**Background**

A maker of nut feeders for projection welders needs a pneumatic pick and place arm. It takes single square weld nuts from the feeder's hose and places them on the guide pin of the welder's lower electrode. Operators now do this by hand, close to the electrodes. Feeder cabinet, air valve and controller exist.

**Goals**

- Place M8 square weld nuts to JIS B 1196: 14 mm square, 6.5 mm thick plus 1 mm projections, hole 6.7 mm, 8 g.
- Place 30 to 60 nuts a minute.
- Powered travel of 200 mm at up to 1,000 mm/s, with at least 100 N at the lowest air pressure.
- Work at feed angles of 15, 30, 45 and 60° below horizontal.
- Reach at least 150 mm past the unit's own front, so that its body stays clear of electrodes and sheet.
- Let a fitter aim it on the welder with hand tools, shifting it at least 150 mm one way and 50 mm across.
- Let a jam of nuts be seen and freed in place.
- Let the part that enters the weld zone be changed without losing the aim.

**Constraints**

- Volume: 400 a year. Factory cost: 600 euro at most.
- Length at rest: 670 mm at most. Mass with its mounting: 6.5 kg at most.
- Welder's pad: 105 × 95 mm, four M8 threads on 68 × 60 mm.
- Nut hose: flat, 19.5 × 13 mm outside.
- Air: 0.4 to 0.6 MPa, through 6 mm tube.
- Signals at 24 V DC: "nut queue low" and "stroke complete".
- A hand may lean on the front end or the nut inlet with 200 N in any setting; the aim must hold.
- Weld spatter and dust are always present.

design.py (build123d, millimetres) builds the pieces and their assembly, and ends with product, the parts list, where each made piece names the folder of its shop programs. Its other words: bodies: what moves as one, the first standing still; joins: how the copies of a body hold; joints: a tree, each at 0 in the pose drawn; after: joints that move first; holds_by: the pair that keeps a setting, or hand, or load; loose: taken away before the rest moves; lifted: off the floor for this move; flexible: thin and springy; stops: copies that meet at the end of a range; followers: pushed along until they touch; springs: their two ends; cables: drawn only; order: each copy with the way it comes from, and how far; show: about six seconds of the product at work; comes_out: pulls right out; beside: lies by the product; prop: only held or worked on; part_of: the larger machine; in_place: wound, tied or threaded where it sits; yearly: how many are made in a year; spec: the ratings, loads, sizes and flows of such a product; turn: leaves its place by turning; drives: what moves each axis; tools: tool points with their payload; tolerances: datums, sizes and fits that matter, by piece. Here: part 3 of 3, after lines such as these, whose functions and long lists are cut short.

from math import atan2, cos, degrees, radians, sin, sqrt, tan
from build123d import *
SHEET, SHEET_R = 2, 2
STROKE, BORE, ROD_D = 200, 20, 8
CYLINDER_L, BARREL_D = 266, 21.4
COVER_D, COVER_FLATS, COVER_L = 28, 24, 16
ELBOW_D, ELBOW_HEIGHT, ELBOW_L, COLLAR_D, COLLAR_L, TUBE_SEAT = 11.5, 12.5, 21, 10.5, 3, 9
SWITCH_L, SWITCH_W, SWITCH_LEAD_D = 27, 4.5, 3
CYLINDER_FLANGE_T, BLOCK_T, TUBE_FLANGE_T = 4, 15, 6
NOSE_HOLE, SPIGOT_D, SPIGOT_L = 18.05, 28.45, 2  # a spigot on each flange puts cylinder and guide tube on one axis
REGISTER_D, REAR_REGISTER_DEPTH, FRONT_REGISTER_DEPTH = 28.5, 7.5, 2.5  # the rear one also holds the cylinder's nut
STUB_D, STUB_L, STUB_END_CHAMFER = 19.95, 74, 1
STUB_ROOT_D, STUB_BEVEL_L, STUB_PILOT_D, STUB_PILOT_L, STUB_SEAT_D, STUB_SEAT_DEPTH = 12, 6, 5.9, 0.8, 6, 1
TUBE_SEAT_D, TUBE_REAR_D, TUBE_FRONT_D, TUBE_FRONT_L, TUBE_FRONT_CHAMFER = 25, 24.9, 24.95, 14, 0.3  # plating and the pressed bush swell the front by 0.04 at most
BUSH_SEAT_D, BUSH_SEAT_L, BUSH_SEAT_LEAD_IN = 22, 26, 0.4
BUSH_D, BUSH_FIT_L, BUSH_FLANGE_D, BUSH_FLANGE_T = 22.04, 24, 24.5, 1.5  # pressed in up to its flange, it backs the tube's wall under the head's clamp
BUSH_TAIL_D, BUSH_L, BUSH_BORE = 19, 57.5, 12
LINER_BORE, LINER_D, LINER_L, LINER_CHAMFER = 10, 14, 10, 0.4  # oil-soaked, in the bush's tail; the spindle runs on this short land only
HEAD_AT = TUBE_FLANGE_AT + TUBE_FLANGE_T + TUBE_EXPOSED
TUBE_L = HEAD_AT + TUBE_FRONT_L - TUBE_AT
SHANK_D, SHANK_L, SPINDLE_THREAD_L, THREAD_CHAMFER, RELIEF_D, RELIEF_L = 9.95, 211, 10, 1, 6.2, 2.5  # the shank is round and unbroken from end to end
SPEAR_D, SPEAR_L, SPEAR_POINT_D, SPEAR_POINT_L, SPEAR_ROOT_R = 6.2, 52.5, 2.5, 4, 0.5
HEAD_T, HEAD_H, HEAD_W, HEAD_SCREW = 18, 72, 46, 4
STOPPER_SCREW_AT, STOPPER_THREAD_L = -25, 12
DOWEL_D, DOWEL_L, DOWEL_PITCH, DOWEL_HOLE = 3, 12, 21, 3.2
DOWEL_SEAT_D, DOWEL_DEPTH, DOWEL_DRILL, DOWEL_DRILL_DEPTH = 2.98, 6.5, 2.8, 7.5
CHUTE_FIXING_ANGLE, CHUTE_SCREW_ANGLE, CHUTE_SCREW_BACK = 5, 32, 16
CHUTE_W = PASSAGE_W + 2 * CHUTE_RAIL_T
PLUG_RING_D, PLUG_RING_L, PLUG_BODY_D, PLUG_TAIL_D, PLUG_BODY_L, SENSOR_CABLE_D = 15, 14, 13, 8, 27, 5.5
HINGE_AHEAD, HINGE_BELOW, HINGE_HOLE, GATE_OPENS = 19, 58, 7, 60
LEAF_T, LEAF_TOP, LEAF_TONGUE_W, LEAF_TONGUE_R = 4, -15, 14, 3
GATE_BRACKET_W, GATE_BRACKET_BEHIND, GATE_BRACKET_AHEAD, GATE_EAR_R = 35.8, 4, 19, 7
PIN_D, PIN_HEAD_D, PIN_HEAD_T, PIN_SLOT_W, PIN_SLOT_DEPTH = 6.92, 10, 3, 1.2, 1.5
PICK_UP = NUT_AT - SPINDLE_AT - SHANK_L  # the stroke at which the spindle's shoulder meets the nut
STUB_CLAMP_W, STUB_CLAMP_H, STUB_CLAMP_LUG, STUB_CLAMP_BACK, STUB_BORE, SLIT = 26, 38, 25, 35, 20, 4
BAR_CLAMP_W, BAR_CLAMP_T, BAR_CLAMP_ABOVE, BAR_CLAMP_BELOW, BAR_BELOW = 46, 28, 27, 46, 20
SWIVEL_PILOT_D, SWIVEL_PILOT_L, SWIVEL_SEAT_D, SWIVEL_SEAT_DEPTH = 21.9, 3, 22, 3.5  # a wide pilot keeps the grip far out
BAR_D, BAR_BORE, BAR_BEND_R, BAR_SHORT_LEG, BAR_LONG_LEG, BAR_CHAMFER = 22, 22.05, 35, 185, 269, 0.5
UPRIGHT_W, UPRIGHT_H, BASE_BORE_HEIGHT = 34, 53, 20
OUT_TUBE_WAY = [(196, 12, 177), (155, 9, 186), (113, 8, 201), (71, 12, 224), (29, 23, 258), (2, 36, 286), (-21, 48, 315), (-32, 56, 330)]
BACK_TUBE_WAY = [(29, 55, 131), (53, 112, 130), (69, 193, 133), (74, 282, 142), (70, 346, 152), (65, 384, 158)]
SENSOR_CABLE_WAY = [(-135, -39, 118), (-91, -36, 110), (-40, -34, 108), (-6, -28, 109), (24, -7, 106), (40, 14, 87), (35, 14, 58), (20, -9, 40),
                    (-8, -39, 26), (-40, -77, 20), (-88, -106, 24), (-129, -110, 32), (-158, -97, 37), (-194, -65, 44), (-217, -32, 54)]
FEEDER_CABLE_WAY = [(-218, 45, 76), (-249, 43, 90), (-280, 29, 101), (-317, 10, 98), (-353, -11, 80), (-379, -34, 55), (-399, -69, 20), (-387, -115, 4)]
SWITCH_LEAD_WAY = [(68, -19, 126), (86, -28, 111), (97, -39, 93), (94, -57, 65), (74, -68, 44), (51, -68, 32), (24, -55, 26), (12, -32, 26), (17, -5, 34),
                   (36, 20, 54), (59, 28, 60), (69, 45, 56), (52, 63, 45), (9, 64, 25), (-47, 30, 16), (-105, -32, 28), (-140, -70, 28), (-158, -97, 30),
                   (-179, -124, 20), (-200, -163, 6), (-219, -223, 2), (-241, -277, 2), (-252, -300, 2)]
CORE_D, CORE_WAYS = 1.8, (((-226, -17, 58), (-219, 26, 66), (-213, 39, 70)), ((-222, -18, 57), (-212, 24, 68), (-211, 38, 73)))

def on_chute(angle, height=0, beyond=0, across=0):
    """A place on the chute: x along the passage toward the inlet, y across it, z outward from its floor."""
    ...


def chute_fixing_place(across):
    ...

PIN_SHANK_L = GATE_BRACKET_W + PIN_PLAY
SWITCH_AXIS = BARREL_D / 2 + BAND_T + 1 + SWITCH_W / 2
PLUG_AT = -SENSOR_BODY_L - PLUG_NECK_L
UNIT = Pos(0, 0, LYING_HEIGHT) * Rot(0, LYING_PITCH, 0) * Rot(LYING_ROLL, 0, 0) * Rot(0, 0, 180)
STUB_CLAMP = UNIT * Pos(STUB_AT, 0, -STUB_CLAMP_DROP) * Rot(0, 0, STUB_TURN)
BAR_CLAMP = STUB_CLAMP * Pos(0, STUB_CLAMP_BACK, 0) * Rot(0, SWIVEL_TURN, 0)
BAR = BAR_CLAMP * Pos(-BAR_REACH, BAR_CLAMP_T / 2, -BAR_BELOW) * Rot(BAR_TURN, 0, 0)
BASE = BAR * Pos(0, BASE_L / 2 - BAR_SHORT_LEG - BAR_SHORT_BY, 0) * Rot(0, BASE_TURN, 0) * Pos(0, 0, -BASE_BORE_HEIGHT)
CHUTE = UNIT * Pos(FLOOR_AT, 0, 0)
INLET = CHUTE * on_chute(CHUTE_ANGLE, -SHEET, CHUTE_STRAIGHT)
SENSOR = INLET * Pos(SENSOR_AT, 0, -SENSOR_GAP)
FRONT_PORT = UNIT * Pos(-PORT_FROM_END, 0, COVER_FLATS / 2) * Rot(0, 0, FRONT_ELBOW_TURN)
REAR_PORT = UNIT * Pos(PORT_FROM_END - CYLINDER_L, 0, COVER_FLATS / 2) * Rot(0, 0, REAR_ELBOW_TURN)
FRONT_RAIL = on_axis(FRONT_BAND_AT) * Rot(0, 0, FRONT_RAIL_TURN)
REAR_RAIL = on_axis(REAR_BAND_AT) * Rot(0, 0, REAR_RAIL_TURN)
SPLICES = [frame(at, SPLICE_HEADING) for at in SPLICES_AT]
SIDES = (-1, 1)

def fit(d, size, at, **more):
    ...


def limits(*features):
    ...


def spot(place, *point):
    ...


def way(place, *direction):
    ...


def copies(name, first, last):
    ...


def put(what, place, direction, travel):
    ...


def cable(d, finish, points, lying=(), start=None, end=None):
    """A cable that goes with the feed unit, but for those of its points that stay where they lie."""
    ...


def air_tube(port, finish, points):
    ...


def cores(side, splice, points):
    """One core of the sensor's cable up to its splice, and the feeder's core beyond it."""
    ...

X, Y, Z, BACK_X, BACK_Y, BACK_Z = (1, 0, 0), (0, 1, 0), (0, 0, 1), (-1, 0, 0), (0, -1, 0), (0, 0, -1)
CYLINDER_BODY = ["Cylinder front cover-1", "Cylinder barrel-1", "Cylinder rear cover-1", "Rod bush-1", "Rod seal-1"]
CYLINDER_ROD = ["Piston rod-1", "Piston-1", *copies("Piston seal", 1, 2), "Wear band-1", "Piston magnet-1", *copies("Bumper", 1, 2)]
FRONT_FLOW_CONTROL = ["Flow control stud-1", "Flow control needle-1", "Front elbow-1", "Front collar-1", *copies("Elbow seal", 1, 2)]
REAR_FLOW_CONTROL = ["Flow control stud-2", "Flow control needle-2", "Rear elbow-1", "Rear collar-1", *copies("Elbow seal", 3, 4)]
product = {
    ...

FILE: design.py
    # Supplies, all from the feeder's cabinet, which holds the valve, the timers and the stop circuit:
    #   air, 4 to 6 bar, 35 Nl/min at 30 nuts a minute, from a spring-return 5/2 valve: blue tube to the rear port (out), black tube to the front port (back)
    #   24 V DC, 0.15 A: nut sensor, two-wire, 100 mA, grey cable and two splices to the input "hose full"
    #                    cylinder switch, two-wire, 50 mA, black lead to the input "spindle out"
    "cables": [
        air_tube(REAR_PORT, "#1679b0 plastic", OUT_TUBE_WAY),
        air_tube(FRONT_PORT, "black plastic", BACK_TUBE_WAY),
        cable(SENSOR_CABLE_D, "#b4b4be plastic", [spot(SENSOR, 0, 0, PLUG_AT - PLUG_RING_L - PLUG_BODY_L), *SENSOR_CABLE_WAY], range(9, 14), way(SENSOR, *BACK_Z)),
        *[core for side, splice, points in zip(SIDES, SPLICES, CORE_WAYS) for core in cores(side, splice, points)],
        cable(SENSOR_CABLE_D, "#b4b4be plastic", FEEDER_CABLE_WAY, range(5, len(FEEDER_CABLE_WAY))),
        cable(SWITCH_LEAD_D, "black plastic", [spot(FRONT_RAIL, SWITCH_AXIS, 0, -SWITCH_L / 2), *SWITCH_LEAD_WAY], range(5, len(SWITCH_LEAD_WAY) + 1), way(FRONT_RAIL, *BACK_Z)),
    ],
    "order": [
        {"put": ["Base clamp-1"]},
        put("Base plate-1", BASE, BACK_Z, 20),
        put(copies("Plate screw", 1, 2), BASE, BACK_Z, 20),
        put("Bar-1", BAR, Y, 100),
        put(copies("Spring washer M8", 1, 4), BASE, BACK_X, 40),
        put(copies("Base pinch screw", 1, 4), BASE, BACK_X, 40),
        put("Bar clamp-1", BAR, X, 130),
        put(copies("Spring washer M6", 1, 2), BAR_CLAMP, BACK_Y, 10),
        put(copies("Pinch screw", 1, 2), BAR_CLAMP, BACK_Y, 30),
        put("Stub clamp-1", BAR_CLAMP, BACK_Y, 20),
        put("Spring washer M12-1", BAR_CLAMP, Y, 10),
        put("Swivel bolt-1", BAR_CLAMP, Y, 55),
        {"group": "feed unit", "steps": [
            {"put": ["Flange block-1"]},
            put("Support stub-1", UNIT, BACK_Z, 10),
            {"group": "guide tube", "steps": [{"put": ["Guide tube-1"]}, put("Tube flange-1", UNIT, BACK_X, 15)]},
            put("@guide tube", UNIT, X, 20),
            put(copies("Spring washer M5", 5, 8), UNIT, X, 10),
            put(copies("Tube bolt", 1, 4), UNIT, X, 20),
            {"group": "bush", "steps": [{"put": ["Guide bush-1"]}, put("Bush liner-1", UNIT, BACK_X, 15)]},
            put("@bush", UNIT, X, 65),
            {"group": "head", "steps": [{"put": ["Head block-1"]}, put(copies("Dowel", 1, 2), UNIT, X, 15)]},
            put("@head", UNIT, X, 30),
            put("Head pinch screw-1", UNIT, Y, 50),  # tightened before the chute goes on, with the block's sides square to the flanges
            {"group": "chute", "steps": [
                {"put": ["Chute floor-1"]},
                put(copies("Chute rail", 1, 2), UNIT, X, 70),
                put(["Rail pin-1", "Rail pin-3"], UNIT, X, 15),
                put(["Rail pin-2", "Rail pin-4"], INLET, Z, 15),
                put("Chute cover-1", UNIT, X, 70),
                put(copies("Spring washer M4", 1, 2), CHUTE * on_chute(CHUTE_SCREW_ANGLE), BACK_Z, 10),
                put(copies("Chute screw", 1, 2), CHUTE * on_chute(CHUTE_SCREW_ANGLE), BACK_Z, 20),
                {"group": "inlet", "steps": [
                    {"put": ["Sensor bracket-1"]},
                    put("Hose holder-1", INLET, Z, 10),
                    put(copies("Holder screw, thread lock", 1, 4), INLET, BACK_Z, 10),
                    put("Hose screw nut-1", INLET, Z, 10),
                    put("Hose screw-1", INLET, Z, 15),
                ]},
                put("@inlet", INLET, X, 30),
                put(copies("Inlet screw, thread lock", 1, 2), INLET, BACK_Z, 20),
            ]},
            put("@chute", UNIT, X, 100),
            put("Nut stopper-1", UNIT, X, 15),
            put("Stopper screw, thread lock-1", UNIT, X, 20),
            put(copies("Chute fixing screw, thread lock", 1, 2), CHUTE * chute_fixing_place(0), Z, 30),
            put("Weld nut-1", UNIT, X, 20),
            put("Gate bracket-1", UNIT, BACK_Y, 10),
            put(copies("Bracket screw, thread lock", 1, 2), UNIT, BACK_Y, 35),
            put("Gate spring-1", UNIT, BACK_Y, 35),
            {"group": "gate", "steps": [{"put": ["Gate leaf-1"]}, put("Gate plate-1", UNIT, X, 10), put(copies("Gate screw, thread lock", 1, 2), UNIT, X, 10)]},
            put("@gate", UNIT, X, 40),
            put("Gate pin-1", UNIT, BACK_Z, 50),
            put("Pin washer-1", UNIT, Z, 15),
            put("Spring washer M5-9", UNIT, Z, 15),
            put("Lock nut, thread lock-1", UNIT, Z, 15),
            {"group": "drive", "steps": [  # comes out again the same way, and leaves the head aimed
                {"put": [*CYLINDER_BODY, *CYLINDER_ROD]},
                put("Cylinder flange-1", UNIT, X, 40),
                put("Cylinder nut, thread lock-1", UNIT, X, 40),
                put("Rod lock nut-1", UNIT, X, 25),
                put("Spring washer M8-5", UNIT, X, 20),
                {"group": "spindle", "steps": [{"put": ["Connecting nut-1"]}, put("Spindle-1", UNIT, X, 20)]},
                put("@spindle", UNIT, X, 20),  # run on until the rod's end meets the spindle's tail; the lock nut is then tightened against it
            ]},
            put("@drive", UNIT, BACK_X, 310),
            put(copies("Spring washer M5", 1, 4), UNIT, BACK_X, 10),
            put(copies("Cylinder bolt", 1, 4), UNIT, BACK_X, 15),
            put("Rotation stop screw, thread lock-1", UNIT, Y, 15),
            put("Sensor nut-1", INLET, Z, 10),  # held by hand until the barrel is screwed into it
            put(["Sensor head-1", "Sensor barrel-1"], INLET, BACK_Z, 30),
            put("Sensor washer-1", INLET, BACK_Z, 40),
            put("Sensor nut-2", INLET, BACK_Z, 40),
            put(["Plug ring-1", "Plug body-1"], INLET, BACK_Z, 12),
            put(FRONT_FLOW_CONTROL, UNIT, Z, 15),
            put(REAR_FLOW_CONTROL, UNIT, Z, 15),
            put("Switch rail-1", FRONT_RAIL, X, 10),
            put("Switch rail-2", REAR_RAIL, X, 10),
            {"put": copies("Switch band", 1, 2), "in_place": "wound"},  # band and rail go on as one, and a screw draws the band tight
            put("Cylinder switch-1", FRONT_RAIL, X, 10),
        ]},
        put("@feed unit", UNIT, Z, 70),
        put(copies("Spring washer M6", 3, 4), STUB_CLAMP, X, 10),
        put(copies("Pinch screw", 3, 4), STUB_CLAMP, X, 30),
        put(copies("Splice", 1, 2), SPLICES[0], BACK_Z, 12),
        {"put": ["Cable tie-1"], "in_place": "tied"},
        put("Stray nut-1", INLET, X, 10),
        put("Stray nut-2", Pos(), Z, 10),
    ],
    "show": [
        {"move": {"base clamp.turn": -6, "base clamp.slide": 5, "bar clamp.slide": 15, "bar clamp.turn": -5}, "seconds": 1},  # aim at the electrode
        {"move": {"swivel": 12, "stub.turn": 10, "stub.slide": 5}, "seconds": 1},
        {"move": {"feed": PICK_UP}, "seconds": 0.4},  # spear the nut
        {"move": {"feed": PICK_UP + SPEAR_L, "nut": SPEAR_L}, "seconds": 0.5, "steady": True},  # push the gate open
        {"move": {"feed": STROKE, "nut": STROKE - PICK_UP}, "seconds": 1},
        {"move": {"nut": STROKE}, "seconds": 0.6},  # the nut slides off the nose
        {"move": {"feed": 0}, "seconds": 1.5},
    ],
    "tolerances": {  # sizes hold before plating, which adds 0.016 to a diameter
        "Base clamp": limits(fit(BAR_BORE, "H8", (0, 0, BASE_BORE_HEIGHT))),
        "Bar clamp": limits(fit(BAR_BORE, "H8", (0, BAR_CLAMP_T / 2, -BAR_BELOW)), fit(SWIVEL_SEAT_D, "H9", (0, SWIVEL_SEAT_DEPTH / 2, 0))),
        "Stub clamp": limits(fit(STUB_BORE, "H8", (0, 0, 0)), fit(SWIVEL_PILOT_D, "h9", (0, STUB_CLAMP_BACK + SWIVEL_PILOT_L / 2, 0))),
        "Support stub": limits(fit(STUB_D, "h8", (0, 0, STUB_L / 2)), fit(STUB_PILOT_D, "h9", (0, 0, -STUB_PILOT_L / 2))),
        "Cylinder flange": limits(fit(NOSE_HOLE, "H7", (0, 0, CYLINDER_FLANGE_T / 2), position=0.05), fit(SPIGOT_D, "h8", (0, 0, CYLINDER_FLANGE_T + SPIGOT_L / 2))),
        "Flange block": limits(fit(REGISTER_D, "H8", (0, 0, REAR_REGISTER_DEPTH / 2)), fit(REGISTER_D, "H8", (0, 0, BLOCK_T - FRONT_REGISTER_DEPTH / 2), position=0.08)),
        "Tube flange": limits(fit(TUBE_SEAT_D, "H8", (0, 0, TUBE_FLANGE_T / 2)), fit(SPIGOT_D, "h8", (0, 0, -SPIGOT_L / 2), position=0.05)),
        "Guide tube": limits(fit(TUBE_REAR_D, "h8", (0, 0, TUBE_FLANGE_T / 2)), fit(TUBE_FRONT_D, "h7", (0, 0, TUBE_L - 2)), fit(BUSH_SEAT_D, "H7", (0, 0, TUBE_L - BUSH_SEAT_L + 2))),
        "Guide bush": limits(fit(LINER_D, "H7", (0, 0, LINER_L / 2), position=0.03), fit(BUSH_D, "h6", (0, 0, BUSH_L - BUSH_FIT_L / 2))),
        "Spindle": limits(fit(SHANK_D, "h6", (0, 0, SHANK_L / 2), ra=0.4), fit(SPEAR_D, "h10", (0, 0, SHANK_L + SPEAR_L / 2))),
        "Head block": limits(fit(TUBE_SEAT_D, "H8", (0, 0, TUBE_FRONT_L - 2)),
                             *[fit(DOWEL_SEAT_D, "H7", (STOPPER_SCREW_AT, side * DOWEL_PITCH / 2, HEAD_T - DOWEL_DEPTH / 2), position=0.05) for side in SIDES]),
        "Gate pin": limits(fit(PIN_D, "h8", (0, 0, PIN_SHANK_L / 2))),
        "Gate bracket": limits(*[fit(HINGE_HOLE, "H8", (0, 0, side * (GATE_BRACKET_W - SHEET) / 2)) for side in SIDES]),
        "Gate leaf": limits(*[fit(HINGE_HOLE, "H8", (0, 0, side * (CHUTE_W - LEAF_T) / 2)) for side in SIDES]),
    },
    "beside": ["Stray nut-2"],
    "part_of": "projection welding machine",
    "spec": {
        "grams": 6000,
        "volts": 24,
        "work": [{"drive": "feed", "by": "fluid", "out": "feed", "travel": STROKE, "newtons": 100, "rated": 126}],
        "loads": [
            {"in": "Cylinder barrel-1", "bar": 6},
            {"joint": "feed", "newtons": 188},
            *[{"on": "Head block-1", "newtons": 200, "way": way(UNIT, *side), "at": spot(UNIT, HEAD_AT + HEAD_T / 2, 0, 0)} for side in (BACK_Y, BACK_Z)],  # a hand on the head
        ],
        "flows": [
            {"of": "air", "bar": 6, "in": spot(REAR_PORT, TUBE_SEAT - 1, 0, ELBOW_HEIGHT), "out": spot(UNIT, COVER_L - CYLINDER_L, 0, 0), "bore": 2},
            {"of": "air", "bar": 6, "in": spot(FRONT_PORT, TUBE_SEAT - 1, 0, ELBOW_HEIGHT), "out": spot(UNIT, -CYLINDER_L / 2, 0, (BORE + ROD_D) / 4), "bore": 1},  # a ring 1 wide round the rod, of 28 mm2
        ],
    },
}
